Hello,

We mould pet goods and want to add a small remote-control toy car that a house cat can chase. The owner steers it with our 2.4 GHz handset, from up to 10 m away. When nobody is playing, it should drive about by itself and turn away from walls and furniture. We plan 200,000 a year and need an ex-works cost of about 4.50 euros without the handset.

It has to fit our packing tray fully assembled: 95 mm long, 75 mm wide and 95 mm high. Please keep it under 110 g, as it will run into ankles and paws. It should reach at least 0.6 m/s on a hard floor and turn on the spot, there and on a short-pile rug.

Our 3 g feather teaser travels with it. Its ribbon needs an opening of at least 12 mm, held 60 mm or more above the floor, so that it stays out of the wheels.

Cats are rough. A heavy one may put 70 N on the middle of the roof. The car will be knocked over all the time, and with the teaser on it should get back on its wheels without help at least eight times in ten. Floors carry hair and dust, which must not wind up on the driven axles.

One charge should give an hour of play and take no more than two hours. It charges from any USB-C cable; allow for a plug body of 12.5 x 6.5 mm. The battery must meet IEC 62133-2.

We mould and assemble in house, by hand. We have no two-colour presses and no equipment for welding plastics, so please plan around that.

Regards,
Product manager, pet toys

## Design

**What a cat asks of a 95 g car**

I aim at 95 g. With the axle 17.5 mm behind the middle and a front support 28 mm ahead of it, the wheelbase is 45.5 mm. A cat's 70 N on the middle of the roof puts 70 x 17.5 / 45.5 = 27 N on the front support and 21.5 N on each driven wheel.

Turning on the spot sets the torque. I estimate the centre of mass 11.8 mm ahead of the axle, so the front carries 0.93 N x 11.8 / 45.5 = 0.24 N and must slide sideways. Each wheel, 18 mm in radius and 22.6 mm from the middle, then needs 18 x (friction x 0.24 x 45.5) / (2 x 22.6). That is 1.3 mN m at a friction of 0.3 (hard floor) and 3.5 mN m at 0.8 (rug).

**Layout: where the width goes**

| Choice | Taken | Loses, and why |
|---|---|---|
| Steering | two driven wheels, a fixed front roller | A steered axle can't turn on the spot. A swivelling roller with 3 mm trail sweeps a 19 mm circle and runs into the cell |
| Motors | side by side, crosswise, facing opposite ways | In line, two 15 mm motors with 6 mm shafts need 42 mm. Even a 75 mm wide car has 41.4 mm between its side panels |
| Reduction | three stages | Two stages need a wheel of about 51 teeth, 10.2 mm in radius; there is 8.2 mm between axle and counterweight |
| Gears | moulded plastic | Eight cut brass gears a car don't suit a 4.50 euro product |
| Body | upper and lower shell | A left and a right shell put the joint through visor, tail seat and roller slot |
| Obstacles | infrared eye | A bumper switch acts only after the hit |

The body is 74 mm long and the car 67 mm wide over the hubs. With the tail it measures 83 x 67 x 84 mm.

**A ratio between speed and rug**

The flat 10 x 8 x 15 mm motor turns at about 12,400 rpm under light load. On a 36 mm wheel, 0.6 m/s allows a ratio of up to 39. The bridge limits each motor to 0.154 A, or 0.167 mN m. With 73% efficiency, 3.5 mN m on a rug asks for at least 29. I take 9:27, 9:30 and 10:32, which gives 32:1.

- Speed: 12,400 / 32 = 388 rpm, or 0.73 m/s.
- Torque per wheel: 3.0 mN m rated, 3.9 at the current limit.
- Nose: both wheels give at most 7.8 mN m. The weight holds the nose down with 0.93 x 11.8 = 11 mN m, about 10 with the teaser. In a full-torque start with the teaser, inertia takes up nearly all of the difference, so the nose has little to spare, and in a lighter car it may lift. At the 87 g drawn, only about 9 mN m hold it down with the teaser, so such starts must be tested before release. If the nose lifts, the car needs more ballast ahead of the axle, as a lower current limit would cost torque that the rug needs. Without the limit, the motors' stall torque of 0.45 mN m would lift it.

The teeth are module 0.4. Acetal meshes with nylon at every stage, as unlike plastics wear each other less. The small pinions are shifted outward against undercut.

One acetal carrier holds both motors, and a cover on each side shuts in one gear train. Each 2 mm half axle turns in two greased plain bores, the outer one ending 19 mm from the middle. Under the cat it bends with 21.5 x 3.6 = 77 N mm, or about 100 MPa, which is modest for hardened steel: class 8.8 bolts of this grade yield at 640 MPa.

**A nose that slides**

The 13 mm roller has a hard, round tread, so it slips sideways in a turn. Its 1.2 mm pin runs through a fork that snaps up into a slot of the lower shell. The slot's walls shut the pin in, and its crown takes the 27 N.

**Getting up again**

A tumbled car can rest on its side, on roof, tyre and tail ring. With 110 g to spend, ballast must sit where it does most: a 5 g steel plate in the floor, under the axle. Starts and reversals ramp over 0.2 s, briskly enough to rock the car. Steel is dense and cheap; brass would add cost for little weight.

**Tail, visor and hair**

The tail leans back 20 degrees and ends in a ring with a 14.2 mm opening, whose lower edge is 68 mm above the floor. It is TPU, so it gives when a cat pulls. The black visor passes infrared and hides the eye and two screws. On each side panel a collar reaches 1.3 mm into the wheel's inner disc, to keep hair off the axle.

**Materials and processes**

Without two-colour presses, each colour is a piece of its own. Without welding, screws, snaps and trapped edges hold the car together. At 200,000 a year, moulds pay for every plastic piece.

| Pieces | Material | Process | What it asks of the shape |
|---|---|---|---|
| Shells, panels, hubs, hub plates, fork, eye holder | ABS | injection moulding | draft, one pull; slides for the fork |
| Visor | PC, infrared-passing | injection moulding | a slide for the hooks |
| Tyres, key flap | silicone | compression moulding | lips that stretch |
| Tail | TPU | injection moulding | parted in its middle plane |
| Light pipe | acrylic | injection moulding | plain rod |
| Carrier, covers, first and output gears, roller | acetal | injection moulding | cored pockets |
| Pinions, second gears | PA6 | injection moulding | teeth in the core |
| Half axles | 23MnB4 steel | cold heading, hardening, nickel plating | one upset collar |
| Counterweight | S235 steel | stamping, zinc plating | flat outline |
| Motor pads, cell tape | foam | die cutting | flat |
| Boards | FR4 | etched, machine placed | parts on top of the main board |

Motors, cell, pins, connectors and one size of screw are bought.

**Power and wires**

A 3.7 V, 300 mAh pouch cell holds 1.11 Wh. At 0.9 W that lasts 1.2 h. It comes with a protection board, which the short-circuit test of the battery standard calls for in practice, and with a thermistor. A linear charger at 250 mA needs 1.2 h plus the tail of the charge. The USB-C socket and the key sit behind a silicone flap. The flap bends back at a line 0.25 mm clear of the plug body, and the socket's mouth lies 0.4 mm under the panel's face.

The cell's leads run in a lane beside the right rib; motor and eye leads plug into the board from above. No wire crosses a moving joint. The aerial is a quarter-wave wire under the plastic roof.

**Building it, opening it**

Gear case, caster, roof and wheels are built on their own. Into the lower shell go caster, counterweight, cell, gear case, main board and eye. The plugs go in while both sides are open. The panels slide in from the sides, and the roof comes down over their flanges and locks them. Four screws close the body, the visor snaps over two of them, and the wheels are pressed on last.

For service, prise off the visor, undo the four screws and lift the roof. The plugs are then in reach. Cell and fork lie under the board, and the cell under the gear case as well, so wheels and panels must come off first: a workshop job, and the price of a compact stack.

**Check against the brief**

| Target | Verdict |
|---|---|
| 95 x 75 x 95 mm | met: 83 x 67 x 84 mm with tail |
| Under 110 g | met: about 87 g as drawn; the sums above assume 95 g |
| 0.6 m/s | met by calculation: 0.73 m/s on a level floor at the cell's nominal 3.7 V; to be tested with a nearly flat cell |
| Turn on the spot | hard floor met by calculation, 1.3 of 3.0 mN m; rug to be tested, as 3.5 exceeds the rating and leaves little under the 3.9 limit. If it stalls, the roller needs a slicker tread, as more torque would lift the nose |
| Teaser: 12 mm opening, 60 mm up | met: 14.2 and 68 mm |
| 70 N on the roof | axle has reserve; shells and whole car to be tested |
| Rights itself 8 in 10 | to be tested, also at the 0.3 m/s of driving by itself, where starts over the same 0.2 s rock the car less than half as hard; estimate at full speed above 9 in 10 with 3 g, and less with a heavier teaser. Should the slow starts fail, the controller must add full-speed reversals at intervals |
| Turns away from walls | to be tested on dark furniture, which may be seen only at 50 mm. Stopping from 0.73 m/s over the 0.2 s ramp takes 73 mm, so the controller must hold the car to about 0.3 m/s when it drives by itself, by pulsing the motors at a mean of 1.9 V; this isn't in the model yet. It would then stop in 300 x 0.2 / 2 = 30 mm, which leaves 20 mm for the eye's delay. When the owner steers at full speed, expect bumps |
| No hair on driven axles | to be tested; the collar is no seal, and the roller has none |
| 1 h of play | hard floor met by calculation, 1.2 h with a new cell; rug to be tested, as both motors at their limit draw 0.37 A, which lasts only 0.8 h. A full hour of that takes a cell of at least 370 mAh and a larger bay |
| 2 h charge | to be tested; about 1.5 h expected |
| USB-C plug body | to be tested: 0.25 mm beside the flap's bend, and the thick, soft flap may lean on the plug; it must then be thinned at the bend |
| 10 m radio | to be tested with the buyer's handset, whose radio protocol we must ask for first |
| IEC 62133-2 | to be tested; certificate needed from the cell's maker |
| 4.50 euros | not costed; served by moulded gears, brushed motors, steel ballast and one screw size. Parts prices and assembly times have to be added up before release |

There is no encoder, so turns are timed and their angle varies with the floor.

design.py (build123d, millimetres) builds the pieces and their assembly, and ends with product, the parts list, where each made piece names the folder of its shop programs. Its other words: bodies: what moves as one, the first standing still; joins: how the copies of a body hold; joints: a tree, each at 0 in the pose drawn; flexible: thin and springy; couples: gears, screws, belts and cables; rolls: how it runs on the floor; cables: drawn only; order: each copy with the way it comes from, and how far; show: about six seconds of the product at work; along: threaded on before the wire is fixed; limbs: a latch, tab or flap that bends as part of its piece; yearly: how many are made in a year; spec: the ratings, loads, sizes and flows of such a product; drives: what moves each axis; tools: tool points with their payload. Part 1 of 2:

FILE: design.py
"""Remote-control cat toy car: two driven wheels, a front roller, an infrared eye and a ring tail.

The nose points to -x, and the car's left side, with the key flap, faces -y.
"""

from functools import cache
from math import acos, cos, degrees, hypot, pi, radians, sin, sqrt, tan

from build123d import *


# Body
LENGTH, WIDTH, HEIGHT = 74, 67, 44
SEAM, SEAM_GAP = 22, 0.1  # the level joint of the shells, at the body's widest line
BELLY = 3.3  # floor clearance
FLANK = 19.2  # half the width over the side panels
PANEL_X, PANEL_R = 14.2, 12.8  # centres and radius of a panel's round ends
RIM_R = 13.3  # the shells leave a narrow flat round each panel
ROOF_RUNS, BELLY_RUNS = (22, 24), (15, 20)  # length of the curves toward nose and tail
FULL_ENDS, FULL_ROOF, FULL_BELLY = 0.5, 0.9, 0.93  # share of a half ellipse that spans the width
WALL = 2.7
DRAFT, LEAST_DRAFT, SHUT_OFF = 1, 0.6, 3  # the last where the mould's halves meet each other
LIP_OUT, LIP_IN, LIP_H = 1.3, 2.5, 1.2  # depths under the skin and height of the seam's lip
FIT = 0.1  # play between mouldings that nest

# Visor
VISOR_T = 1.2
VISOR_FOCUS, VISOR_TILT = (-15, 0, SEAM), 54  # its edge faces all point to this spot
VISOR_EDGE = [(-8.9, 0, 44), (-8.9, 4, 43.7), (-9.3, 8, 42.8), (-10.5, 10.5, 41.9), (-12.8, 11.8, 41.4),
              (-17, 12.5, 40.9), (-22, 12.9, 39.2), (-27, 13, 35.7), (-30.5, 12.9, 31.4), (-32.4, 12.5, 27.9),
              (-33.6, 11.4, 25.5), (-35, 9.1, 24.1), (-36.3, 5.5, 23.6), (-36.9, 0, 23.4)]
WINDOW_X, WINDOW_W, WINDOW_Z = -28, 11.6, 25.6  # the eye's window behind the visor
HOOK_X, HOOK_Y, HOOK_W, HOOK_T = -19, 9.6, 4.6, 1.1  # two hooks hold it, so it can be prised off the screws
CATCH_Z, CATCH_GAP, HOOK_BARB, HOOK_RAMP = 32.6, 0.15, 0.65, 20  # the ramp draws the visor onto its seat
LAMP_AT, LAMP_WALL = (-6.9, -10.4), 1  # the roof is thinned where the status lamps glow through it
PIPE_D, PIPE_Z, PIPE_L, SLEEVE_Z = 4, 22.9, 17, 36  # the light pipe that leads up there, and its sleeve

# Side panels and key flap
PANEL_T, SKIRT_T, LEAD_IN = 2.5, 1.5, 0.5
FLANGE_IN, FLANGE_OUT, FLANGE_R, GROOVE_R = 16, 17, 13.9, 14.4  # the upper half's flange, and the roof's groove that traps it
SILL_T, SILL_TOP, SILL_ENDS = 1.35, 13.2, (-14, 22)  # the panels stop on these ribs, which also centre the gear case
HATCH_W, HATCH_DEPTH, HATCH_PITCH, HATCH_SLANT, HATCH_MARGIN = 0.45, 0.25, 1.54, 60, 1.4
FIELD_X, FIELD_L, FIELD_H = -11.5, 20.5, 6.5  # the plain field on the right panel
COLLAR_D, COLLAR_BORE, COLLAR_END = 8, 6, 22.4  # keeps hair off the axle
FLAP_X, FLAP_L, FLAP_H, FLAP_PROUD, FLAP_LIP = -14.6, 18, 12.4, 0.3, 0.9  # its face rises toward the front, where a nail lifts it
RECESS_FLOOR, PANEL_IN = 17.9, FLANK - PANEL_T
FLAP_HINGE, FLAP_NECK_R = -10.5, 5.5  # the flap's front is bent back here, clear of a charging plug 12.5 wide
WING_L, WING_T, WING_ROOT, WING_FROM, WING_TO = 11.5, 2.2, 1.9, 3.1, 8  # two wings behind the panel straddle the board
DISH_D, MEMBRANE_T, KEY_GAP = 4.6, 0.6, 0.1  # the flap is thinned over the key, which gives the pip 0.3 of stroke
FLAP_GRIP = 0.35  # undersize of the flap's pocket on the socket's shell

# Wheels
AXLE_X, WHEEL_R = 17.5, 18
TYRE_IN, TYRE_CROWN, TYRE_OUT = 21, 22.6, 32.5  # distances from the car's middle
CAP_R, TYRE_LIP_R = 6.8, 11.5
DOME_DEPTH, DOME_FULL = 11.1, 1.76  # the tyre's face is a superellipse of this depth and power
FLUTES, FLUTE_DEPTH, FLUTE_TWIST = 18, 0.5, 4  # the flutes wind by so many degrees a millimetre
FLUTE_FROM, FLUTE_TO = 23.2, 31.8  # they fade out at both ends
TYRE_T, HUB_WALL, HUB_BOSS_D, HUB_BOSS_END = 2.8, 2.8, 5.2, 19.9
HUB_KEYS, LUG_W, LUG_H, PLATE_SEAT = 6, 3, 2.2, 1
PLATE_R = WHEEL_R - TYRE_T - HUB_WALL
GATE_FLAT = WHEEL_R - TYRE_T - 0.7  # keeps the hub's gate mark off the tyre

# Drive: all sizes along the axle count from the car's middle
MODULE, SHIFT, BACKLASH = 0.4, 0.4, 0.12
MESH_IN = 0.05  # the centres stand closer by this, as the load pushes the gears apart in their bores
STAGES = ((9, 27), (9, 30), (10, 32))  # pinion and wheel from the motor on, 32 to 1 in all
CENTRES = [MODULE * (pinion + wheel) / 2 - MESH_IN for pinion, wheel in STAGES]
RATIO = STAGES[0][1] * STAGES[1][1] * STAGES[2][1] / (STAGES[0][0] * STAGES[1][0] * STAGES[2][0])
CASE_TILT, MOTOR_BEARING = 41, 102  # the train rises toward the nose; the motor lies beside the first gear
MOTOR_TURN = 14  # so turned, a motor's tags lie outside the other side's gear cover
SECOND_AT, FIRST_AT = (CENTRES[2], 0), (CENTRES[2] + CENTRES[1], 0)
MOTOR_AT = (FIRST_AT[0] + CENTRES[0] * cos(radians(MOTOR_BEARING)), CENTRES[0] * sin(radians(MOTOR_BEARING)))
CASE_R, CASE_KNEE = 7.8, 86  # the case is round about the axle up to this angle, and then leaves room for the cell
CARRIER_CORNERS = ((12.5, 12.9), (19.2, 11.2), (27, 0), (19.2, -11.2), (12.5, -12.9))
CARRIER_W, WEB_T, BOSS_TOP, OUTPUT_ROOM_D = 8, 3, 5.15, 13.6
CARRIER_POCKETS = (((3, 5.2), (7.4, 5.2), (10.4, 2.1), (13.6, 1.3)), ((18, 1.2), (21.2, 5), (22.5, 3.2)))  # halves of their outlines
COVER_CORNERS = ((8, 10.9), (16, 10.9), (27.4, 0), (20.8, -7.3), (12.3, -6.55), (9.3, -7.55))
COVER_WALL, COVER_IN, COVER_OUT, JOURNAL_D, JOURNAL_IN, JOURNAL_OUT = 0.9, 13.3, 14.3, 5, 10.95, 19
COVER_SCREWS, CORING_AT = ((24.2, 0), (4.6, 7.5)), (7.4, 8.3)
END_PLAY = 0.15  # at each end
THIRD_FACE, SECOND_FACE, FIRST_FACE = (5.3, 7.9), (8.6, 10.4), (11, 12.8)  # the three wheels' faces
GEAR_PIN_D, GEAR_PIN_L, PIN_SPARE = 1.2, 12, 0.7  # ISO 2338 lets a pin of this length be 0.5 longer or shorter
GEAR_PINS = ((FIRST_AT, 2.8), (SECOND_AT, 2))  # with the floors of their holes in the carrier
AXLE_D, AXLE_IN, AXLE_OUT, AXLE_COLLAR_D, AXLE_COLLAR_T = 2, 1, 31, 3, 0.6
AXLE_COLLAR = JOURNAL_IN - END_PLAY - AXLE_COLLAR_T
RUN, PRESS = 0.15, 0.02  # play of a running bore, grip of a moulded bore; knurls add about 0.1 and are drawn plain
MOTOR_D, MOTOR_FLATS, MOTOR_L, MOTOR_CAP = 10, 8, 15, 2  # M20 motor
MOTOR_NOSE_D, MOTOR_SHAFT_D, MOTOR_SHAFT_L, MOTOR_TAG_X = 4, 1, 6, 3.6
MOTOR_FACE, LOADED_RPM = MOTOR_L - CARRIER_W, 12400
MOTOR_PLAY, MOTOR_SPARE = 0.1, 0.4  # round the can, and behind it
PAD_D, PAD_T, PAD_OFFSET = 3.5, 2, 0.7  # a foam pad on its rear boss holds the motor against the pocket's floor
PINION_L = 2.3
PINION_IN = MOTOR_FACE + MOTOR_SHAFT_L - PINION_L  # pressed on flush with the shaft's end
WIRE_LEVEL, LOOP_Z = 9.1, 29.5

# Caster: it doesn't swivel; the car turns by sliding its round tread sideways
ROLLER_X, ROLLER_R, TREAD_R, BOSS_R, ROLLER_W = -28, 6.5, 1.7, 4.1, 5.2
FORK_W, FORK_R, FORK_GAP, FORK_EDGE, ROLLER_GAP = 8.2, 8.5, 5.8, 3.5, 0.6
HOOD_END, ARM_END, ARM_TOP = 2, 6.6, 9.5  # behind the roller's axis the fork goes on as two springy arms
BARB_X, BARB_W, BARB_Z, BARB, BARB_RAMP = 5.3, 2.2, 7.2, 0.55, 10  # pinched from inside, the barbs free the fork for cleaning
FORK_PLAY, WELL_WALL, WELL_END, ROLLER_PIN_D, ROLLER_PIN_L = 0.15, 1.15, 7.15, 1.2, 8

# Tail
TAIL_X, TAIL_LEAN, ROOT_D, NECK_D, FLARE_R = 28.8, 20, 4.1, 2.5, 2.8
RING_AT, RING_R, RING_D, RING_BLEND = 38.8, 8.5, 2.8, 3  # the ring's centre along the stem, mean radius, thickness, blend
FOOT_X, FOOT_R, FOOT_BEND = 29.6, 6.1, 22.5  # the foot's middle, its radius and the roof's radius there
FOOT_T, FOOT_FOCUS = 1.2, (25.4, 0, 27)
SOCKET_X, SOCKET_L, SOCKET_W = 29, 3.6, 5.6
SOCKET_FLOOR, TAIL_HEAD = 24, 21  # a screw from inside draws the tail's plug down onto this floor

# Screws, TAPPING 1.7 x 12
SCREW_D, SCREW_L, HEAD_D, HEAD_H = 1.7, 12, 3.2, 1.4
PILOT_D, CLEAR_D, POST_D, WELL_D, GRIP = 1.35, 1.9, 4, 3.7, 5.7
FRONT_SCREWS = ((-25.5, -9.6), (-25.5, 9.6))
REAR_SCREWS, REAR_HEAD, REAR_SEAT = ((28.8, -6.6), (28.8, 6.6)), 18.5, 21  # these go in from the belly

# Cell 602030 with its protection board in front; the bay takes 32 x 20.5 x 6.2 and a tenth of swelling
CELL_T, CELL_W, CELL_L, CELL_BOARD_L = 6, 20, 32, 2
CELL_X, CELL_FLOOR, TAPE_T, TAPE_L, TAPE_W, TAPE_R = -3.6, 5.1, 0.5, 24, 14, 2
RIB_Y, ROOF_RIB_Y, RIB_T = 11.2, 5, 1.2

# Counterweight in the belly, under the axle: with it the tumbled car rolls back onto its wheels, teaser and all
WEIGHT_L, WEIGHT_W, WEIGHT_T, WEIGHT_R = 9.7, 20.4, 4, 2
WEIGHT_TIP_W, WEIGHT_SLANT = 8, 38  # its rear narrows with the belly
WEIGHT_FLOOR, WEIGHT_PLAY = 5.8, 0.2
FENCE_X, FENCE_TOP = CELL_X + CELL_L / 2 + 0.4, 9  # this rib keeps it off the cell
WEIGHT_X = FENCE_X + RIB_T + WEIGHT_PLAY

# Main board
BOARD_Z, BOARD_T = 20.6, 1
BOARD_TOP = BOARD_Z + BOARD_T
BOARD_REAR, BOARD_HALF = -4.7, 16.6
BOARD_NOSE = ((-33, 6), (-29.5, 12.5), (-24, BOARD_HALF))
BOARD_NOTCH, CELL_LEADS_Y = (-7.4, 10.9), 13.2  # the cell's leads are laid into this corner from the open side
BOARD_HOLE_D, BOARD_CORNER = 2, 0.5
BOARD_PILOTS = ((-29.8, -8.4), (-29.8, 8.4))  # two pins of the lower shell locate the board
USB_AT, USB_W, USB_H, USB_L = (-17, -15.4), 8.94, 3.26, 6.8  # USB-C receptacle; a seated plug's body stays outside the panel
USB_MOUTH, USB_LEGS = (8.34, 2.56), ((4.32, 3), (4.32, -0.8))
TAB_W, TAB_END = 10.8, 17.7  # the board reaches into the panel under it
KEY_AT, KEY_H, KEY_REACH, KEY_TRAVEL = (-9.1, -15.2), 1.2, 1.95, 0.2
PITCH, PIN_HOLE_D, SOCKET_H, PLUG_SEAT, PLUG_H = 1.25, 0.5, 4.2, 1.2, 5.7  # PicoBlade connectors
SOCKETS = {"cell": (-12.6, 13.6, 180, 3), "left motor": (-6.9, 4.6, 90, 2),
           "right motor": (-6.9, -3.4, 90, 2), "eye": (-14.2, 7.9, 0, 4)}  # x, y, turn, poles
AERIAL_AT, WIRE_D, CELL_WIRE_D, WIRE_HOLE_D = (-20.6, 14), 0.6, 0.8, 0.7

# Infrared eye
HOLDER_Z, HOLDER_T, FOOT_D = 24, 1.4, 5
HOLDER_TOP = HOLDER_Z + HOLDER_T
FRONT_HEAD = BOARD_Z - GRIP + SCREW_L
EYE_X, EYE_W, EYE_H = -24.3, 10.4, 9
LENS_Y, LENS_Z, LENS_LEADS, LENS_HOLE_D = 2.5, 3.2, 2.54, 0.9
EYE_WIRES, EYE_WIRE_Z = (-2.7, -0.9, 0.9, 2.7), 7.5
BAFFLE_X, BAFFLE_Y, BAFFLE_TOP, FIN_X = -30.5, 6.3, 31.5, -32.9  # the middle fin ends just behind the visor
PEG_AT, PEG_D, PEG_HOLE_D = ((-29.6, -5.2), (-29.6, 5.2)), 1.4, 1.5

UP = (Align.CENTER, Align.CENTER, Align.MIN)


# ---------------------------------------------------------------- shared shapes

def turned(*points):
    """A round solid about Z from its outline of (radius, z) points."""
    with BuildPart() as solid:
        with BuildSketch(Plane.XZ):
            Polygon(*points, align=None)
        revolve(axis=Axis.Z)
    return solid.part


def post(d, tip, root, draft=DRAFT):
    """A round boss of diameter d at its tip, which thickens toward its root."""
    return turned((0, tip), (d / 2, tip), (d / 2 + abs(root - tip) * tan(radians(draft)), root), (0, root))


def bore(d, mouth, floor, lead=0.3, draft=0):
    """A hole with a lead-in chamfer at its mouth; with draft, d holds halfway down."""
    way, taper = 1 if floor > mouth else -1, abs(floor - mouth) / 2 * tan(radians(draft))
    return turned((0, mouth), (d / 2 + taper + lead, mouth), (d / 2 + taper, mouth + way * lead), (d / 2 - taper, floor), (0, floor))


def polar(radius, angle):
    return radius * cos(radians(angle)), radius * sin(radians(angle))


def crown(y, middle, rim, full, depth):
    """How far the skin reaches at y: an elliptic arc from the middle to the rim, set in by depth."""
    rise = (middle - rim) / (1 - sqrt(1 - full ** 2))
    return middle - rise + (rise - depth) * sqrt(1 - (y / (FLANK / full - depth)) ** 2)


def side_outline(y, depth):
    """The body's outline seen from the side at y: four elliptic quarters, a level roof and a level belly."""
    reach = [crown(y, LENGTH / 2, PANEL_X + RIM_R, FULL_ENDS, d) for d in (0, depth)]
    share = (reach[0] - PANEL_X - RIM_R) / (LENGTH / 2 - PANEL_X - RIM_R)
    roof = SEAM + crown(y, HEIGHT - SEAM, RIM_R, FULL_ROOF, depth)
    belly = SEAM - crown(y, SEAM - BELLY, RIM_R, FULL_BELLY, depth)
    with BuildSketch(Plane.XZ.offset(-y)) as outline:
        with BuildLine():
            for z, runs in ((roof, ROOF_RUNS), (belly, BELLY_RUNS)):
                starts = [way * (reach[0] - RIM_R - (run - RIM_R) * share) for way, run in zip((-1, 1), runs)]
                Line((starts[0], z), (starts[1], z))
                for start, end in zip(starts, (-reach[1], reach[1])):
                    Bezier((start, z), (end, z), (end, SEAM), weights=[1, sqrt(0.5), 1])
        make_face()
    return outline.sketch.face()


@cache
def skin(depth=0):
    """The whole body as one solid, or what lies more than depth under its surface."""
    half = FLANGE_OUT if depth else FLANK
    with BuildPart() as body:
        loft([side_outline(half * sin(radians(turn)) / sin(radians(60)), depth) for turn in range(-60, 61, 15)])
    return body.part


def across(radius, half):
    """The panels' round-ended outline, carried through the body."""
    with BuildPart() as prism:
        with BuildSketch(Plane.XZ):
            with Locations((0, SEAM)):
                SlotCenterToCenter(2 * PANEL_X, 2 * radius)
        extrude(amount=half, both=True)
    return prism.part


def seam_band(outer, inner, half):
    """The strips along the seam at nose and tail that lie between two depths under the skin."""
    with BuildSketch(Plane.XY.offset(SEAM)) as band:
        for way in (-1, 1):
            arcs = [[(way * crown(y, LENGTH / 2, PANEL_X + RIM_R, FULL_ENDS, depth), y)
                     for y in (half * k / 3 for k in range(-3, 4))] for depth in (outer, inner)]
            with BuildLine():
                Spline(*arcs[0])
                Spline(*arcs[1])
                Line(arcs[0][0], arcs[1][0])
                Line(arcs[0][-1], arcs[1][-1])
            make_face()
    return band.sketch


def visor_cone(size=1, far=32):
    """The cone from the visor's focus through its edge."""
    frame = Plane(VISOR_FOCUS, x_dir=(0, 1, 0), z_dir=(-cos(radians(VISOR_TILT)), 0, sin(radians(VISOR_TILT))))
    edge = VISOR_EDGE + [(x, -y, z) for x, y, z in VISOR_EDGE[-2:0:-1]]
    rays = [frame.to_local_coords(Vector(point)) for point in edge]
    with BuildPart() as cone:
        for reach in (6, far):
            with BuildSketch(frame.offset(reach)):
                with BuildLine():
                    Spline(*[(ray.X / ray.Z * reach * size, ray.Y / ray.Z * reach * size) for ray in rays], periodic=True)
                make_face()
        loft(ruled=True)
    return cone.part


def roof_point(x):
    """The point of the roof's middle line at x behind the axle, and the normal there."""
    run, high = ROOF_RUNS[1], HEIGHT - SEAM
    along = (x - LENGTH / 2 + run) / run
    up = sqrt(1 - along ** 2)
    return Vector(x, 0, SEAM + high * up), Vector(along / run, 0, up / high).normalized()


def foot_ball(depth):
    """The ball that follows the roof, depth under it, round the tail's foot."""
    point, normal = roof_point(FOOT_X)
    with BuildPart() as ball:
        with Locations(Location(point - normal * FOOT_BEND, (90, 0, 180))):
            Sphere(FOOT_BEND - depth)
    return ball.part


def foot_cone(radius):
    """The cone that bounds the tail's foot; its front wall is upright, so the seat leaves the mould."""
    point, normal = roof_point(FOOT_X)
    rim = point - normal * (FOOT_BEND - sqrt(FOOT_BEND ** 2 - FOOT_R ** 2))
    with BuildPart() as cone:
        for share in (0.6, 1.4):
            with BuildSketch(Plane(Vector(FOOT_FOCUS) + (rim - Vector(FOOT_FOCUS)) * share, (0, 1, 0), normal)):
                Circle(radius * share)
        loft(ruled=True)
    return cone.part


def tail_socket(grow=0):
    """The tapered room that takes the tail's plug."""
    with BuildPart() as socket:
        with BuildSketch(Plane.XY.offset(SOCKET_FLOOR)):
            with Locations((SOCKET_X, 0)):
                RectangleRounded(SOCKET_L + 2 * grow, SOCKET_W + 2 * grow, 0.4)
        extrude(amount=HEIGHT - SOCKET_FLOOR, taper=-SHUT_OFF)
    return socket.part


def eye_window():
    with BuildPart() as window:
        with BuildSketch(Plane.XY.offset(WINDOW_Z)):
            with Locations((WINDOW_X - 8, 0)):
                RectangleRounded(16, WINDOW_W, 1)
        extrude(amount=HEIGHT - WINDOW_Z, taper=-SHUT_OFF)
    return window.part


def screw_wells():
    """The wells under the visor that the two front screws go down."""
    with BuildPart() as wells:
        with Locations(*FRONT_SCREWS):
            add(post(WELL_D, FRONT_HEAD, HEIGHT, 0.6))
    return wells.part


def hook_slots():
    """The funnels that lead the visor's hooks down to their catches."""
    with BuildPart() as slots:
        with BuildSketch(Plane.XY.offset(CATCH_Z)):
            with Locations(*[(HOOK_X, way * (HOOK_Y + CATCH_GAP - HOOK_T)) for way in (-1, 1)]):
                Rectangle(HOOK_W + 3 * FIT, 2 * HOOK_T)
        extrude(amount=HEIGHT - CATCH_Z, taper=-SHUT_OFF)
    return slots.part


def belly_wells():
    """The wells in the belly that the two rear screws go up."""
    with BuildPart() as wells:
        with Locations(*REAR_SCREWS):
            add(post(WELL_D, REAR_HEAD, BELLY, LEAST_DRAFT))
    return wells.part


def lamp_pocket():
    """The light pipe's place, which ends just under the roof's skin."""
    with BuildPart() as pocket:
        with Locations(LAMP_AT):
            add(bore(PIPE_D + 1.5 * FIT, SLEEVE_Z, HEIGHT, draft=LEAST_DRAFT))
        add(skin(LAMP_WALL), mode=Mode.INTERSECT)
    return pocket.part


def drive_frame(side):
    """The frame of one drive (side -1 is the left): X runs up the gear train, Z out along the axle."""
    return Plane((AXLE_X, 0, WHEEL_R), (-cos(radians(CASE_TILT)), 0, sin(radians(CASE_TILT))), (0, side, 0))


def case_outline(corners, grow=0):
    """The outline of the gear carrier or of a cover: an arc round the axle, then these corners."""
    knees = [polar(CASE_R, way * CASE_KNEE) for way in (1, -1)]
    with BuildSketch() as outline:
        with BuildLine():
            Polyline(knees[0], *corners, knees[1])
            ThreePointArc(knees[0], (-CASE_R, 0), knees[1])
        make_face()
        fillet(outline.vertices(), 2.4)
        if grow:
            offset(amount=grow, kind=Kind.INTERSECTION)
    return outline.sketch


def case_block(corners, grow, start, end):
    """That outline as a solid that narrows from start to end."""
    with BuildPart() as block:
        extrude(case_outline(corners, grow).moved(Pos(Z=start)), amount=end - start, dir=(0, 0, 1))
        draft(block.faces().sort_by(Axis.Z)[1:-1], Plane.XY.offset(start), LEAST_DRAFT)
    return block.part


def cradle_ribs(y, corners, points):
    """Two lengthwise ribs of this outline, y from the middle, which end on the carrier's or the covers' corners."""
    root = points[0][1]
    tip = max((z for _, z in points), key=lambda z: abs(z - root))
    half = RIB_T / 2 + abs(tip - root) * tan(radians(LEAST_DRAFT))
    with BuildPart() as ribs:
        with BuildSketch(Plane.YZ):
            with Locations((-y, 0), (y, 0)):
                Polygon((-half, root), (half, root), (RIB_T / 2, tip), (-RIB_T / 2, tip), align=None)
        extrude(amount=LENGTH / 2, both=True)
        with BuildSketch(Plane.XZ):
            Polygon(*points, align=None)
        extrude(amount=FLANK, both=True, mode=Mode.INTERSECT)
        for side in (-1, 1):
            with BuildSketch(drive_frame(side)):
                add(case_outline(corners, FIT / 4))
            extrude(amount=COVER_OUT, mode=Mode.SUBTRACT)
    return ribs.part


# ---------------------------------------------------------------- body

def visor_seat():
    with BuildPart() as seat:
        add(visor_cone())
        add(skin(VISOR_T + FIT), mode=Mode.SUBTRACT)
    return seat.part


def tail_seat():
    with BuildPart() as seat:
        add(foot_cone(FOOT_R + FIT / 2))
        add(foot_ball(FOOT_T), mode=Mode.SUBTRACT)
    return seat.part


def make_upper_shell():
    with BuildPart() as fittings:
        with Locations(*FRONT_SCREWS):
            add(post(WELL_D + 2.1, HOLDER_TOP, HEIGHT, 0.6))
        with Locations(*REAR_SCREWS):
            add(post(POST_D, REAR_SEAT, HEIGHT, LEAST_DRAFT))
        with BuildSketch(Plane.XY.offset(TAIL_HEAD)):  # stirrup for the tail's screw
            with Locations((SOCKET_X, 0)):
                Rectangle(SOCKET_L + 2, SOCKET_W - 1.2)
        extrude(amount=HEIGHT - TAIL_HEAD, taper=-SHUT_OFF)
        with Locations(LAMP_AT):
            add(post(PIPE_D + 2.2, SLEEVE_Z, HEIGHT))
        with BuildSketch(Plane.XY.offset(HOLDER_TOP + EYE_H + FIT)):  # rib that keeps the eye board down
            with Locations((EYE_X + BOARD_T / 2, 0)):
                Rectangle(3, 1)
        extrude(amount=9, taper=-DRAFT)
        with BuildSketch(Plane.XY.offset(CATCH_Z)):  # catches for the visor's hooks
            with Locations(*[(HOOK_X, way * (HOOK_Y + CATCH_GAP + 0.6)) for way in (-1, 1)]):
                Rectangle(HOOK_W - 0.6, 1.6)
        extrude(amount=HEIGHT - CATCH_Z, taper=-SHUT_OFF)
        add(cradle_ribs(ROOF_RIB_Y, CARRIER_CORNERS, [(5, HEIGHT), (19, HEIGHT), (18.8, 35.5), (5.2, 35.5)]))
        add(skin(1.8), mode=Mode.INTERSECT)
    with BuildPart() as shell:
        add(skin())
        add(skin(WALL), mode=Mode.SUBTRACT)
        split(bisect_by=Plane.XY.offset(SEAM + SEAM_GAP / 2))
        add(across(GROOVE_R, FLANGE_OUT + FIT), mode=Mode.SUBTRACT)
        add(across(PANEL_R + FIT, WIDTH), mode=Mode.SUBTRACT)
        extrude(seam_band(LIP_OUT, LIP_IN, FLANGE_IN - 2).moved(Pos(Z=FIT)), amount=LIP_H + FIT, dir=(0, 0, -1))
        add(fittings.part)
        for room in (visor_seat(), tail_seat(), eye_window(), screw_wells(), hook_slots(), tail_socket(), lamp_pocket()):
            add(room, mode=Mode.SUBTRACT)
        with Locations(*FRONT_SCREWS):
            add(bore(CLEAR_D, FRONT_HEAD, HOLDER_TOP, 0.2), mode=Mode.SUBTRACT)
        with Locations((SOCKET_X, 0)):
            add(bore(CLEAR_D, TAIL_HEAD, SOCKET_FLOOR, 0.2), mode=Mode.SUBTRACT)
        with Locations(*REAR_SCREWS):
            tip = REAR_HEAD + SCREW_L
            add(bore(CLEAR_D, REAR_SEAT, tip - GRIP, 0.2, LEAST_DRAFT), mode=Mode.SUBTRACT)
            add(bore(PILOT_D, tip - GRIP, tip + 2.5, 0.2, LEAST_DRAFT), mode=Mode.SUBTRACT)
    return shell.part


def make_light_pipe():
    """Leads the status lamps' light up to the roof; it is the same from both ends."""
    with BuildPart() as pipe:
        Cylinder(PIPE_D / 2, PIPE_L, align=UP)
    return pipe.part


def sills():
    """The ribs between gear case and side panels, with a lead-in for the case."""
    outer, inner = FLANGE_IN - FIT / 2, FLANGE_IN - FIT / 2 - SILL_T
    lean = (SILL_TOP - BELLY) / 2 * tan(radians(LEAST_DRAFT))
    with BuildPart() as ribs:
        with BuildSketch(Plane.YZ.offset(SILL_ENDS[0])):
            Polygon((inner - 2 * lean, BELLY), (outer + lean, BELLY), (outer - lean, SILL_TOP), (inner + LEAD_IN, SILL_TOP),
                    (inner, SILL_TOP - 2 * LEAD_IN), align=None)
        extrude(amount=SILL_ENDS[1] - SILL_ENDS[0], dir=(1, 0, 0))
        draft(ribs.faces().filter_by(Axis.X), Plane.XY.offset(SILL_TOP), SHUT_OFF)
        mirror(about=Plane.XZ)
    return ribs.part


def cell_bed():
    """The hollow in the floor: flat under the tape, clear of the cell's edges, and running out toward the rear."""
    edge, front, rear = CELL_W / 2 + 0.4, CELL_X - CELL_L / 2 - 0.2, CELL_X + CELL_L / 2 + 0.4
    half = [(TAPE_W / 2 + 0.5, CELL_FLOOR), (edge, CELL_FLOOR + TAPE_T - 0.15), (edge + 0.3, CELL_FLOOR + 3)]
    with BuildPart() as bed:
        with BuildSketch(Plane.YZ):
            Polygon(*half, *[(-y, z) for y, z in half[::-1]], align=None)
        extrude(amount=LENGTH / 2, both=True)
        with BuildSketch(Plane.XZ):
            Polygon((front, BELLY), (rear - 6, BELLY), (rear + 12, BELLY + 6), (front - 0.3, BELLY + 6), align=None)
        extrude(amount=FLANK, both=True, mode=Mode.INTERSECT)
    return bed.part


def weight_corners(width=WEIGHT_W):
    """The corners of the counterweight, whose front edge lies on x = 0."""
    knee = WEIGHT_L - (width - WEIGHT_TIP_W) / 2 * tan(radians(WEIGHT_SLANT))
    half = [(0, width / 2), (knee, width / 2), (WEIGHT_L, WEIGHT_TIP_W / 2)]
    return [(x, -y) for x, y in half] + half[::-1]


def weight_outline(width=WEIGHT_W, grow=0):
    with BuildSketch() as outline:
        Polygon(*weight_corners(width), align=None)
        fillet(outline.vertices(), WEIGHT_R)
        if grow:
            offset(amount=grow)
    return outline.sketch


def make_counterweight():
    """Stamped, tumbled and zinc plated; it goes in either way up."""
    with BuildPart() as weight:
        extrude(weight_outline(), amount=WEIGHT_T)
    return weight.part


def weight_pocket():
    """The counterweight's hollow in the floor. It runs in under the ribs that form its front and its sides."""
    width = WEIGHT_W + RIB_T / 2
    with BuildPart() as pocket:
        with BuildSketch(Plane.XY.offset(WEIGHT_FLOOR)):
            with Locations((WEIGHT_X, 0)):
                add(weight_outline(width, WEIGHT_PLAY))
            with Locations((FENCE_X + RIB_T / 2, 0)):
                Rectangle(RIB_T + WEIGHT_R, width + 2 * WEIGHT_PLAY, align=(Align.MIN, Align.CENTER))
        extrude(amount=WEIGHT_T, taper=-SHUT_OFF)
    return pocket.part


def fence():
    """The cross rib between cell and counterweight; its foot levels the pocket's floor."""
    rear, lean = FENCE_X + RIB_T, tan(radians(LEAST_DRAFT))
    with BuildPart() as rib:
        with BuildSketch(Plane.XZ) as section:
            Polygon((FENCE_X - (FENCE_TOP - BELLY) * lean, BELLY), (rear + RIB_T, BELLY), (rear + RIB_T, WEIGHT_FLOOR),
                    (rear + (FENCE_TOP - WEIGHT_FLOOR) * lean, WEIGHT_FLOOR), (rear, FENCE_TOP), (FENCE_X, FENCE_TOP), align=None)
            chamfer(section.vertices().group_by(Axis.Y)[-1], 0.2)
        extrude(amount=RIB_Y, both=True)
    return rib.part


def make_lower_shell():
    with BuildPart() as fittings:
        with Locations((ROLLER_X, 0)):
            add(well_wall())
        with Locations(*FRONT_SCREWS):
            add(post(POST_D, BOARD_Z, BELLY, LEAST_DRAFT))
        with Locations(*BOARD_PILOTS):
            add(post(PEG_D + 0.8, BOARD_Z, BELLY, LEAST_DRAFT))
            add(turned((0, BOARD_Z), (PEG_D / 2, BOARD_Z), (PEG_D / 2, BOARD_TOP), (PEG_D / 2 - 0.4, BOARD_TOP + 0.8), (0, BOARD_TOP + 0.8)))
        with Locations(*REAR_SCREWS):
            add(post(WELL_D + 2, REAR_SEAT, BELLY, LEAST_DRAFT))
        # These ribs flank the cell, cradle the gear case and carry the board's rear.
        add(cradle_ribs(RIB_Y, COVER_CORNERS, [(-15, BELLY), (26.6, BELLY), (26.4, 17), (-5, 17), (-7.7, BOARD_Z), (-10.2, BOARD_Z), (-14.8, 12)]))
        add(sills())
        add(fence())
        add(skin(0.8), mode=Mode.INTERSECT)
    with BuildPart() as shell:
        add(skin())
        add(skin(WALL), mode=Mode.SUBTRACT)
        split(bisect_by=Plane.XY.offset(SEAM - SEAM_GAP / 2), keep=Keep.BOTTOM)
        add(across(PANEL_R + FIT, WIDTH), mode=Mode.SUBTRACT)
        extrude(seam_band(LIP_OUT - FIT, 3, FLANGE_IN - 1.8), amount=LIP_H + FIT, dir=(0, 0, -1), mode=Mode.SUBTRACT)
        add(cell_bed(), mode=Mode.SUBTRACT)
        add(weight_pocket(), mode=Mode.SUBTRACT)
        add(fittings.part)
        with Locations((ROLLER_X, 0)):
            add(caster_well(), mode=Mode.SUBTRACT)
            add(barb_windows(), mode=Mode.SUBTRACT)
        add(belly_wells(), mode=Mode.SUBTRACT)
        with Locations(*FRONT_SCREWS):
            add(bore(PILOT_D, BOARD_Z, BOARD_Z - GRIP - 3.5, draft=LEAST_DRAFT), mode=Mode.SUBTRACT)
        with Locations(*REAR_SCREWS):
            add(bore(CLEAR_D, REAR_HEAD, REAR_SEAT, 0.2), mode=Mode.SUBTRACT)
    return shell.part


def visor_blank(far=32):
    return visor_cone(0.994, far)


def hook_ramp(reach):
    """The point of a barb's holding face that lies so far out from its hook."""
    return HOOK_Y + reach, CATCH_Z - (reach - CATCH_GAP) * tan(radians(HOOK_RAMP))


def make_visor():
    tip_y, tip_z = hook_ramp(HOOK_BARB)
    back, end = HOOK_Y - HOOK_T, tip_z - 1.5
    with BuildPart() as hooks:
        with BuildSketch(Plane.YZ.offset(HOOK_X)):
            Polygon((back - (HEIGHT - end) * tan(radians(LEAST_DRAFT)), HEIGHT), (back, end), (HOOK_Y - 0.1, end), (tip_y, tip_z - 0.2),
                    (tip_y, tip_z), hook_ramp(0), (HOOK_Y, HEIGHT), align=None)
        extrude(amount=HOOK_W / 2, both=True)
        draft(hooks.faces().filter_by(Axis.X), Plane((0, 0, CATCH_Z), z_dir=(0, 0, -1)), LEAST_DRAFT)
        mirror(about=Plane.XZ)
        add(skin(VISOR_T / 2), mode=Mode.INTERSECT)
    with BuildPart() as visor:
        add(skin())
        add(visor_blank(), mode=Mode.INTERSECT)
        add(skin(VISOR_T), mode=Mode.SUBTRACT)
        add(hooks.part)
    return visor.part


def hatching(with_flap):
    """The slanted grooves of a panel, which stop short of its edge, the collar, and the flap or the plain field."""
    with BuildSketch() as field:
        SlotCenterToCenter(2 * PANEL_X, 2 * (PANEL_R - HATCH_MARGIN))
        with Locations((AXLE_X, WHEEL_R - SEAM)):
            Circle(COLLAR_D / 2 + HATCH_MARGIN, mode=Mode.SUBTRACT)
        if with_flap:
            with Locations((FLAP_X, 0)):
                SlotOverall(FLAP_L + 2 * HATCH_MARGIN, FLAP_H + 2 * HATCH_MARGIN, mode=Mode.SUBTRACT)
        else:
            with Locations((FIELD_X, 0)):
                RectangleRounded(FIELD_L, FIELD_H, 2, mode=Mode.SUBTRACT)
    way, step = Vector(polar(PANEL_R + 3, -HATCH_SLANT)), HATCH_PITCH / sin(radians(HATCH_SLANT))
    lines = [Edge.make_line(Vector(k * step - 0.5, 0) - way, Vector(k * step - 0.5, 0) + way) for k in range(-16, 17)]
    runs = [run for line in lines for run in field.sketch.intersect(line) or [] if run.length > 1]
    with BuildSketch() as grooves:
        for run in runs:
            SlotCenterPoint(run.center(), run.position_at(0), HATCH_W)
    return grooves.sketch


def panel_blank(with_flap, board_end):
    """The left panel without its openings. Z points outward, and the origin lies in the car's middle.

    It is pushed into the lower shell from the side; the upper shell then comes down over its flange and locks it.
    """
    with BuildPart() as panel:
        with BuildSketch(Plane.XY.offset(FLANGE_IN)):
            SlotCenterToCenter(2 * PANEL_X, 2 * FLANGE_R)
        extrude(amount=FLANGE_OUT - FLANGE_IN, taper=DRAFT)
        chamfer(panel.faces().sort_by(Axis.Z)[-1].edges(), LEAD_IN)
        split(bisect_by=Plane.ZX.offset(2 * SEAM_GAP))
        with BuildSketch(Plane.XY.offset(FLANGE_IN + LEAD_IN)) as rim:
            SlotCenterToCenter(2 * PANEL_X, 2 * PANEL_R)
        extrude(amount=FLANK - FLANGE_IN - LEAD_IN, taper=DRAFT)
        extrude(rim.sketch, amount=-LEAD_IN, taper=40)
        with BuildSketch(Plane.XY.offset(FLANGE_IN)):
            SlotCenterToCenter(2 * PANEL_X, 2 * (PANEL_R - SKIRT_T))
        extrude(amount=PANEL_IN - FLANGE_IN, taper=3, mode=Mode.SUBTRACT)
        extrude(hatching(with_flap).moved(Pos(Z=FLANK)), amount=-HATCH_DEPTH, mode=Mode.SUBTRACT)
        with Locations((AXLE_X, WHEEL_R - SEAM)):  # seat for the gear cover's journal, and the hair collar
            add(post(COLLAR_D - 0.4, COVER_OUT + FIT / 2, PANEL_IN))
            add(post(COLLAR_D, COLLAR_END, FLANK))
            add(bore(JOURNAL_D + 2 * FIT, COVER_OUT + FIT / 2, FLANK), mode=Mode.SUBTRACT)
            add(post(COLLAR_BORE, FLANK, COLLAR_END), mode=Mode.SUBTRACT)
        with BuildSketch(Plane.XY.offset(PANEL_IN)):  # slot for the main board's rear corner
            with Locations((board_end - 0.9, BOARD_Z + BOARD_T / 2 - SEAM)):
                Rectangle(1.8, BOARD_T + 2.6)
        extrude(amount=BOARD_HALF - 1.2 - PANEL_IN, taper=DRAFT)
        with BuildSketch(Plane.XY.offset(PANEL_IN)):
            with Locations((board_end - 0.9, BOARD_Z + BOARD_T / 2 - SEAM)):
                Rectangle(3, BOARD_T + 2 * FIT)
        extrude(amount=-1.5, taper=-12, mode=Mode.SUBTRACT)
    return panel.part


def flap_neck():
    """The outline of the flap's neck behind its hinge, and of the window that it fills."""
    with BuildSketch() as neck:
        with Locations((FLAP_X + (FLAP_L - FLAP_H) / 2, 0)):
            Circle(FLAP_NECK_R)
        split(bisect_by=Plane.YZ.offset(FLAP_HINGE + FIT))
        fillet(neck.vertices().group_by(Axis.X)[0], 0.5)
    return neck.sketch


def make_left_panel():
    with BuildPart() as panel:
        add(panel_blank(True, BOARD_REAR))
        with BuildSketch(Plane.XY.offset(RECESS_FLOOR)):  # the flap's recess
            with Locations((FLAP_X, 0)):
                SlotOverall(FLAP_L + 2 * FIT, FLAP_H + 2 * FIT)
        extrude(amount=FLANK - RECESS_FLOOR, taper=-DRAFT, mode=Mode.SUBTRACT)
        with BuildSketch(Plane.XY.offset(PANEL_IN)):  # openings for the socket, the board's tab and the flap's neck
            with Locations((USB_AT[0], BOARD_TOP + USB_H / 2 - SEAM)):
                RectangleRounded(USB_W + 5 * FIT, USB_H + 5 * FIT, 1.3)
            with Locations((USB_AT[0], BOARD_Z + BOARD_T / 2 - SEAM + 0.3)):
                RectangleRounded(TAB_W + 6 * FIT, BOARD_T + 1.1, 0.3)
            add(flap_neck())
        extrude(amount=RECESS_FLOOR - PANEL_IN, mode=Mode.SUBTRACT)
    return panel.part


def make_right_panel():
    with BuildPart() as panel:
        add(mirror(panel_blank(False, BOARD_NOTCH[0]), Plane.YZ, mode=Mode.PRIVATE))
    return panel.part


def flap_face(x):
    """How far from the car's middle the flap's face lies at x."""
    return FLANK + FLAP_PROUD + (FLAP_LIP - FLAP_PROUD) * (FLAP_X + FLAP_L / 2 - x) / FLAP_L


def flap_wings():
    """The outline of the two wings, which are far larger than the neck's window."""
    with BuildSketch() as wings:
        with Locations((KEY_AT[0] - FIT, (WING_FROM + WING_TO) / 2)):
            RectangleRounded(WING_L, WING_TO - WING_FROM, 1)
        with Locations((KEY_AT[0] - FIT, WING_FROM)):
            RectangleRounded(DISH_D + 0.2, 2 * (WING_FROM - WING_ROOT), 0.5)
        mirror(about=Plane.XZ)
    return wings.sketch


def key_dish():
    """The hollow from the wings' back up to the membrane over the key."""
    with BuildPart() as dish:
        with Locations((KEY_AT[0], BOARD_TOP + KEY_H / 2 - SEAM)):
            add(post(DISH_D - 0.2, flap_face(KEY_AT[0]) - MEMBRANE_T, PANEL_IN - WING_T))
    return dish.part


def make_key_flap():
    """Covers the USB-C socket and presses the key. It is drawn through the panel from inside, and has the panel's frame."""
    with BuildPart() as flap:
        with BuildSketch(Plane.XY.offset(RECESS_FLOOR)):
            with Locations((FLAP_X, 0)):
                SlotOverall(FLAP_L, FLAP_H)
        extrude(amount=FLANK + 2 * FLAP_LIP - RECESS_FLOOR)
        split(bisect_by=Plane((FLAP_X, 0, flap_face(FLAP_X)), z_dir=(FLAP_LIP - FLAP_PROUD, 0, FLAP_L)), keep=Keep.BOTTOM)
        chamfer(flap.faces().sort_by(Axis.Z)[-1].edges(), 0.2)
        with BuildSketch(Plane.XY.offset(RECESS_FLOOR)):  # pocket that grips the socket's shell
            with Locations((USB_AT[0], BOARD_TOP + USB_H / 2 - SEAM)):
                RectangleRounded(USB_W - FLAP_GRIP, USB_H - FLAP_GRIP, 1.1)
        extrude(amount=USB_L / 2 - USB_AT[1] + FIT - RECESS_FLOOR, mode=Mode.SUBTRACT)
        extrude(flap_neck().moved(Pos(Z=PANEL_IN)), amount=RECESS_FLOOR - PANEL_IN, dir=(0, 0, 1))
        extrude(flap_wings().moved(Pos(Z=PANEL_IN)), amount=WING_T, dir=(0, 0, -1))
        add(key_dish(), mode=Mode.SUBTRACT)
        with Locations((KEY_AT[0], BOARD_TOP + KEY_H / 2 - SEAM)):  # pip over the key
            add(post(1.8, KEY_REACH - KEY_AT[1] + KEY_GAP, flap_face(KEY_AT[0]) - MEMBRANE_T, 5))
    return flap.part


TAIL_FRAME = Plane(roof_point(TAIL_X)[0], (0, 1, 0), (sin(radians(TAIL_LEAN)), 0, cos(radians(TAIL_LEAN))))


def tail_pilot():
    """The hole in the tail's plug that its screw forms a thread in."""
    return bore(PILOT_D - FIT, SOCKET_FLOOR, TAIL_HEAD + SCREW_L + 0.6, draft=LEAST_DRAFT).moved(Pos(SOCKET_X, 0, 0))


def tail_stem():
    """Foot, stem and ring: Z runs up the stem from the roof, and the ring lies in the XZ plane."""
    here, neck = TAIL_FRAME.to_local_coords, RING_AT - RING_R
    with BuildPart() as outline:
        add(here(foot_cone(FOOT_R)))
        Cylinder(FOOT_R - 2, RING_AT, align=UP)
    with BuildPart() as tail:
        add(here(foot_ball(0)))
        with Locations((0, 0, -2)):
            Cone(ROOT_D / 2 + (ROOT_D - NECK_D) / neck, NECK_D / 2, neck + 2, align=UP)
        fillet(tail.edges().filter_by(GeomType.BSPLINE), FLARE_R)
        add(outline.part, mode=Mode.INTERSECT)
        add(here(foot_ball(FOOT_T)), mode=Mode.SUBTRACT)
        with Locations((0, 0, RING_AT)):
            Torus(RING_R, RING_D / 2, rotation=(90, 0, 90))
        fillet(tail.edges().filter_by(GeomType.BSPLINE).filter_by_position(Axis.Z, neck - RING_D, neck), RING_BLEND)
    return tail.part


def make_tail():
    with BuildPart() as tail:
        add(tail_socket(-FIT / 2))  # the keyed plug
        add(foot_ball(FOOT_T - 0.5), mode=Mode.INTERSECT)
        add(tail_pilot(), mode=Mode.SUBTRACT)
        add(tail_stem().moved(TAIL_FRAME.location))
    return tail.part


# ---------------------------------------------------------------- wheels: Z runs out along the axle

def dome_radius(z, depth=0):
    """The radius of the tyre's face at z, or of the surface that lies depth under it."""
    return (WHEEL_R - depth) * (1 - ((z - TYRE_CROWN) / (DOME_DEPTH - depth)) ** DOME_FULL) ** (1 / DOME_FULL)


def dome_line(depth, radius):
    """Points of that surface from the crown in to a radius."""
    top = TYRE_CROWN + (DOME_DEPTH - depth) * (1 - (radius / (WHEEL_R - depth)) ** DOME_FULL) ** (1 / DOME_FULL)
    return [(dome_radius(z, depth), z) for z in (TYRE_CROWN + (top - TYRE_CROWN) * k / 5 for k in range(6))]


def hub_outside():
    """The hub's outer shape: the dome that carries the tyre, and the white centre."""
    line = dome_line(TYRE_T, CAP_R)
    with BuildPart() as dome:
        with BuildSketch(Plane.XZ):
            with BuildLine():
                Spline(*line)
                Line(line[-1], (CAP_R, TYRE_OUT))
                RadiusArc((CAP_R, TYRE_OUT), (0, WIDTH / 2), -(CAP_R ** 2 / (WIDTH - 2 * TYRE_OUT) + WIDTH / 4 - TYRE_OUT / 2))
                Polyline((0, WIDTH / 2), (0, TYRE_CROWN), line[0])
            make_face()
        revolve(axis=Axis.Z)
    return dome.part


def hub_keys():
    """The notches in the hub's rim, which the tyre's lugs fill."""
    with BuildPart() as keys:
        with BuildSketch(Plane.XY.offset(TYRE_CROWN)):
            with PolarLocations(WHEEL_R - TYRE_T, HUB_KEYS, 180 / HUB_KEYS):
                Rectangle(2, LUG_W)
        extrude(amount=LUG_H, taper=2)
    return keys.part


def make_hub():
    with BuildPart() as hollow:
        line = dome_line(TYRE_T + HUB_WALL, CAP_R - HUB_WALL + 0.4)[2:]
        with BuildSketch(Plane.XZ):
            with BuildLine():
                Polyline(line[-1], (line[-1][0] - 0.1, TYRE_OUT - 1.3), (0, TYRE_OUT - 0.8), (0, TYRE_CROWN), (PLATE_R + 0.1, TYRE_CROWN),
                         (PLATE_R + 0.05, TYRE_CROWN + PLATE_SEAT), (line[0][0] + 0.3, TYRE_CROWN + PLATE_SEAT), line[0])
                Spline(*line)
            make_face()
        revolve(axis=Axis.Z)
        add(post(HUB_BOSS_D, HUB_BOSS_END, WIDTH / 2, 0.6), mode=Mode.SUBTRACT)
        with BuildSketch(Plane.XY.offset(TYRE_CROWN + PLATE_SEAT + 0.6)):
            with PolarLocations(PLATE_R / 2 + 1, HUB_KEYS):
                Rectangle(PLATE_R, 1)
        extrude(amount=DOME_DEPTH - 2, taper=-0.6, mode=Mode.SUBTRACT)
    with BuildPart() as hub:
        add(hub_outside())
        add(hollow.part, mode=Mode.SUBTRACT)
        add(post(HUB_BOSS_D, HUB_BOSS_END, TYRE_CROWN, 0.6))
        add(bore(AXLE_D - PRESS, HUB_BOSS_END, AXLE_OUT, 0.4), mode=Mode.SUBTRACT)
        add(hub_keys(), mode=Mode.SUBTRACT)
        split(bisect_by=Plane((GATE_FLAT, 0, TYRE_CROWN), z_dir=(1, 0, tan(radians(DRAFT)))), keep=Keep.BOTTOM)
    return hub.part


def make_hub_plate():
    """The grey disc that shuts the hub's inner side; the tyre's lip keeps it in."""
    with BuildPart() as plate:
        with BuildSketch(Plane.XZ):
            Polygon((COLLAR_D / 2 + 0.65, TYRE_IN + FIT), (TYRE_LIP_R - 0.15, TYRE_IN + FIT), (TYRE_LIP_R - FIT, TYRE_CROWN),
                    (PLATE_R, TYRE_CROWN), (PLATE_R - 0.05, TYRE_CROWN + PLATE_SEAT), (COLLAR_D / 2 + 0.6, TYRE_CROWN + PLATE_SEAT), align=None)
        revolve(axis=Axis.Z)
    return plate.part


@cache
def tyre_outside():
    """The left tyre's outer shape: a round shoulder, then a dome with swept flutes that fade out at both ends."""
    shoulder = TYRE_CROWN - TYRE_IN
    rings = [(WHEEL_R - shoulder * (1 - cos(radians(a))), TYRE_CROWN - shoulder * sin(radians(a)), 0) for a in (90, 60, 30)]
    for k in range(15):
        z = TYRE_CROWN + (TYRE_OUT - TYRE_CROWN) * sin(radians(4 * k)) / sin(radians(56))
        lean = hypot(1, (dome_radius(z + 0.05) - dome_radius(z)) / 0.05)
        fade = sin(pi * min(max((z - FLUTE_FROM) / (FLUTE_TO - FLUTE_FROM), 0), 1)) ** 2
        rings.append((dome_radius(z), z, FLUTE_DEPTH * fade * lean))
    with BuildPart() as dome:
        for radius, z, depth in rings:
            angles = [60 * k / FLUTES for k in range(6 * FLUTES)]
            waves = [(1 - sin(radians(FLUTES * (angle - FLUTE_TWIST * (TYRE_OUT - z))))) / 2 for angle in angles]
            with BuildSketch(Plane.XY.offset(z)):
                with BuildLine():
                    Spline(*[polar(radius - depth * wave, angle) for angle, wave in zip(angles, waves)], periodic=True)
                make_face()
        loft()
    return dome.part


def tyre_room():
    """What the tyre's core forms: the hub's place, less the lugs, and the opening in the lip."""
    with BuildPart() as room:
        add(hub_outside())
        add(hub_keys(), mode=Mode.SUBTRACT)
        with Locations((0, 0, TYRE_IN)):
            Cylinder(TYRE_LIP_R, TYRE_CROWN - TYRE_IN, align=UP)
    return room.part


def make_left_tyre():
    with BuildPart() as tyre:
        add(tyre_outside())
        add(tyre_room(), mode=Mode.SUBTRACT)
    return tyre.part


def make_right_tyre():
    with BuildPart() as tyre:
        add(mirror(make_left_tyre(), Plane.XZ, mode=Mode.PRIVATE))
    return tyre.part


# ---------------------------------------------------------------- drive

def gear_outline(teeth):
    """Involute teeth, one of them on +X. Pinions are shifted outward and wheels inward by as much."""
    shift, addendum = (SHIFT, 1.25) if teeth < 17 else (-SHIFT, 1 - SHIFT)
    pitch, pressure = MODULE * teeth / 2, radians(20)
    base, tip, root = pitch * cos(pressure), pitch + addendum * MODULE, pitch + (shift - 1.25) * MODULE
    thick = MODULE * (pi / 2 + 2 * shift * tan(pressure)) - BACKLASH / 2

    def flank(radius, middle, side):
        roll = acos(min(base / radius, 1))
        return polar(radius, middle + side * degrees(thick / 2 / pitch + tan(pressure) - pressure - tan(roll) + roll))

    with BuildSketch() as outline:
        with BuildLine():
            for k in range(teeth):
                middle = 360 * k / teeth
                for side in (-1, 1):
                    ThreePointArc(*[flank(r, middle, side) for r in (root, (base + tip) / 2, tip)])
                Line(flank(tip, middle, -1), flank(tip, middle, 1))
                Line(flank(root, middle, 1), flank(root, middle + 360 / teeth, -1))
        make_face()
    return outline.sketch


def add_teeth(teeth, start, end):
    extrude(gear_outline(teeth).moved(Pos(Z=start)), amount=end - start, dir=(0, 0, 1))


def make_motor_pinion():
    with BuildPart() as pinion:
        add_teeth(STAGES[0][0], PINION_IN, PINION_IN + PINION_L)
        add(bore(MOTOR_SHAFT_D - PRESS / 2, PINION_IN, PINION_IN + PINION_L), mode=Mode.SUBTRACT)
    return pinion.part


def make_first_gear():
    with BuildPart() as gear:
        add_teeth(STAGES[1][0], CARRIER_W + END_PLAY, FIRST_FACE[0])
        add_teeth(STAGES[0][1], *FIRST_FACE)
        add(bore(GEAR_PIN_D + RUN, CARRIER_W + END_PLAY, COVER_IN, 0.15), mode=Mode.SUBTRACT)
    return gear.part


def make_second_gear():
    with BuildPart() as gear:
        add_teeth(STAGES[2][0], BOSS_TOP + END_PLAY, SECOND_FACE[0])
        add_teeth(STAGES[1][1], *SECOND_FACE)
        add(bore(GEAR_PIN_D + RUN, BOSS_TOP + END_PLAY, COVER_IN), mode=Mode.SUBTRACT)
    return gear.part


def make_output_gear():
    with BuildPart() as gear:
        add_teeth(STAGES[2][1], *THIRD_FACE)
        add(post(3.6, AXLE_COLLAR, THIRD_FACE[1]))
        add(bore(AXLE_D - PRESS, AXLE_COLLAR, BOSS_TOP, 0.25), mode=Mode.SUBTRACT)
    return gear.part

def axle_profile():
    r, collar, top = AXLE_D / 2, AXLE_COLLAR_D / 2, AXLE_COLLAR + AXLE_COLLAR_T
    return [(0, AXLE_IN), (r - 0.3, AXLE_IN), (r, AXLE_IN + 0.4), (r, AXLE_COLLAR), (collar - 0.15, AXLE_COLLAR), (collar, AXLE_COLLAR + 0.15),
            (collar, top - 0.15), (collar - 0.15, top), (r, top), (r, AXLE_OUT - 0.4), (r - 0.3, AXLE_OUT), (0, AXLE_OUT)]


def make_half_axle():
    """Hardened against knocks on the wheel, and knurled under the output gear and under the hub."""
    with BuildPart() as axle:
        with BuildSketch(Plane.XZ):
            Polygon(*axle_profile(), align=None)
        revolve(axis=Axis.Z)
    return axle.part


def motor_outline(grow=0):
    with BuildSketch() as outline:
        Circle(MOTOR_D / 2 + grow)
        Rectangle(2 * MOTOR_D, MOTOR_FLATS + 2 * grow, mode=Mode.INTERSECT)
    return outline.sketch


def motor_place(side=1):
    """Where a motor lies in the carrier: side 1 drives this side's train, side -1 the other's."""
    return Location((MOTOR_AT[0], side * MOTOR_AT[1]), -side * MOTOR_TURN)


def make_gear_carrier():
    """Holds both motors head to tail; it is the same from both sides."""
    with BuildPart() as half:
        add(case_block(CARRIER_CORNERS, 0, 0, CARRIER_W))
        add(post(OUTPUT_ROOM_D, WEB_T / 2, CARRIER_W, LEAST_DRAFT), mode=Mode.SUBTRACT)
        for corners in CARRIER_POCKETS:
            with BuildSketch(Plane.XY.offset(CARRIER_W)):
                with BuildLine():
                    FilletPolyline(*corners, *[(x, -y) for x, y in corners[::-1]], radius=0.7, close=True)
                make_face()
            extrude(amount=CARRIER_W - WEB_T / 2, dir=(0, 0, -1), taper=LEAST_DRAFT, mode=Mode.SUBTRACT)
        with Locations(CORING_AT, (CORING_AT[0], -CORING_AT[1])):
            add(post(1.7, WEB_T / 2, CARRIER_W, LEAST_DRAFT), mode=Mode.SUBTRACT)
        add(post(AXLE_D + 2.8, BOSS_TOP, 0))
        add(bore(AXLE_D + RUN, BOSS_TOP, AXLE_IN - 0.4), mode=Mode.SUBTRACT)
        with Locations(SECOND_AT):
            add(post(GEAR_PIN_D + 2.2, BOSS_TOP, 0))
        for (at, floor), mouth in zip(GEAR_PINS, (CARRIER_W, BOSS_TOP)):
            with Locations(at):
                add(bore(GEAR_PIN_D - PRESS, mouth, floor, 0.2), mode=Mode.SUBTRACT)
        with Locations(*COVER_SCREWS, (COVER_SCREWS[1][0], -COVER_SCREWS[1][1])):
            add(bore(PILOT_D, CARRIER_W, COVER_OUT - SCREW_L - 1), mode=Mode.SUBTRACT)
    with BuildPart() as carrier:
        for turn in (0, 180):
            add(half.part, rotation=(turn, 0, 0))
        for turn in (0, 180):
            add(motor_room(), rotation=(turn, 0, 0), mode=Mode.SUBTRACT)
    return carrier.part


def motor_room():
    """The motor's pocket, open at the far side, and the hole that centres its nose."""
    with BuildPart() as room:
        with BuildSketch(Plane.XY.offset(MOTOR_FACE)):
            with Locations(motor_place()):
                add(motor_outline(MOTOR_PLAY))
        extrude(amount=-MOTOR_L, taper=-0.55)
        with Locations(MOTOR_AT):
            add(bore(MOTOR_NOSE_D + 0.08, MOTOR_FACE, CARRIER_W), mode=Mode.ADD)
    return room.part


def pad_place():
    """Where the foam pad lies on the back of the other side's motor."""
    return motor_place(-1) * Pos(0, -PAD_OFFSET, CARRIER_W)


def motor_relief():
    """Where a cover stands clear of the other side's motor: a little over its end cap, more over its boss and front tag."""
    with BuildPart() as relief:
        with BuildSketch(Plane.XY.offset(CARRIER_W)):
            with Locations(motor_place(-1)):
                add(motor_outline(0.5))
        extrude(amount=MOTOR_SPARE, taper=SHUT_OFF)
        with BuildSketch(Plane.XY.offset(CARRIER_W)):
            with Locations(motor_place(-1) * Pos(1.3, -0.6)):
                RectangleRounded(7.4, 5.6, 0.6)
        extrude(amount=PAD_T, taper=SHUT_OFF)
    return relief.part


def make_gear_cover():
    """Shuts in one gear train. The rear tag of the other side's motor stays outside its wall, the front one in a relief under it."""
    with BuildPart() as cover:
        add(case_block(COVER_CORNERS, 0, CARRIER_W, COVER_OUT))
        chamfer(cover.faces().sort_by(Axis.Z)[-1].edges(), 0.6)
        with Locations(pad_place()):  # this ledge bears on the motor's pad
            add(post(PAD_D + 0.4, PAD_T + 1.2, PAD_T))
        add(case_block(COVER_CORNERS, -COVER_WALL, CARRIER_W, COVER_IN), mode=Mode.SUBTRACT)
        with Locations(*COVER_SCREWS):
            add(post(POST_D - 0.4, CARRIER_W, COVER_IN, LEAST_DRAFT))
        add(post(JOURNAL_D - 0.3, JOURNAL_IN, COVER_IN))
        add(turned((0, COVER_OUT), (JOURNAL_D / 2 + 0.05, COVER_OUT), (JOURNAL_D / 2, JOURNAL_OUT - 0.4), (JOURNAL_D / 2 - 0.3, JOURNAL_OUT), (0, JOURNAL_OUT)))
        add(bore(AXLE_D + RUN, JOURNAL_IN, JOURNAL_OUT, 0.2), mode=Mode.SUBTRACT)
        for (at, floor), face in zip(GEAR_PINS, (FIRST_FACE[1], SECOND_FACE[1])):  # thrust bosses with blind holes for the pins
            end = floor + GEAR_PIN_L + PIN_SPARE
            with Locations(at):
                add(post(GEAR_PIN_D + 1.8, face + END_PLAY, COVER_IN))
                add(post(GEAR_PIN_D + 1.8, end + 0.9, COVER_OUT, 10))
                add(bore(GEAR_PIN_D + 0.04, face + END_PLAY, end, 0.2), mode=Mode.SUBTRACT)
        with Locations(*COVER_SCREWS):
            add(bore(CLEAR_D, COVER_OUT, CARRIER_W, 0.2), mode=Mode.SUBTRACT)
        add(motor_relief(), mode=Mode.SUBTRACT)
    return cover.part


def make_motor_pad():
    """Self-adhesive foam, drawn as cut; the motor's rear boss squeezes it by a third."""
    with BuildPart() as pad:
        Cylinder(PAD_D / 2, PAD_T, align=UP)
    return pad.part


def make_motor():
    """M20 motor: flat can, end cap and solder tags. Its front face lies on z = 0."""
    with BuildPart() as motor:
        extrude(motor_outline(), amount=-MOTOR_L)
        fillet(motor.faces().sort_by(Axis.Z)[-1].edges(), 0.4)
        Cylinder(MOTOR_NOSE_D / 2, 0.8, align=UP)
        with Locations((0, 0, -MOTOR_L - 0.7)):
            Cylinder(1.4, 0.7, align=UP)
        with Locations((-MOTOR_TAG_X, 0, -MOTOR_L - 1.5), (MOTOR_TAG_X, 0, -MOTOR_L - 1.5)):
            Box(0.3, 1.2, 1.5, align=UP)
        with Locations((0, 0, 1 - MOTOR_L)):
            Cylinder(MOTOR_SHAFT_D / 2 + 0.02, MOTOR_L, align=UP, mode=Mode.SUBTRACT)
            Cylinder(2.9, MOTOR_L - MOTOR_CAP, align=UP, mode=Mode.SUBTRACT)
    return motor.part
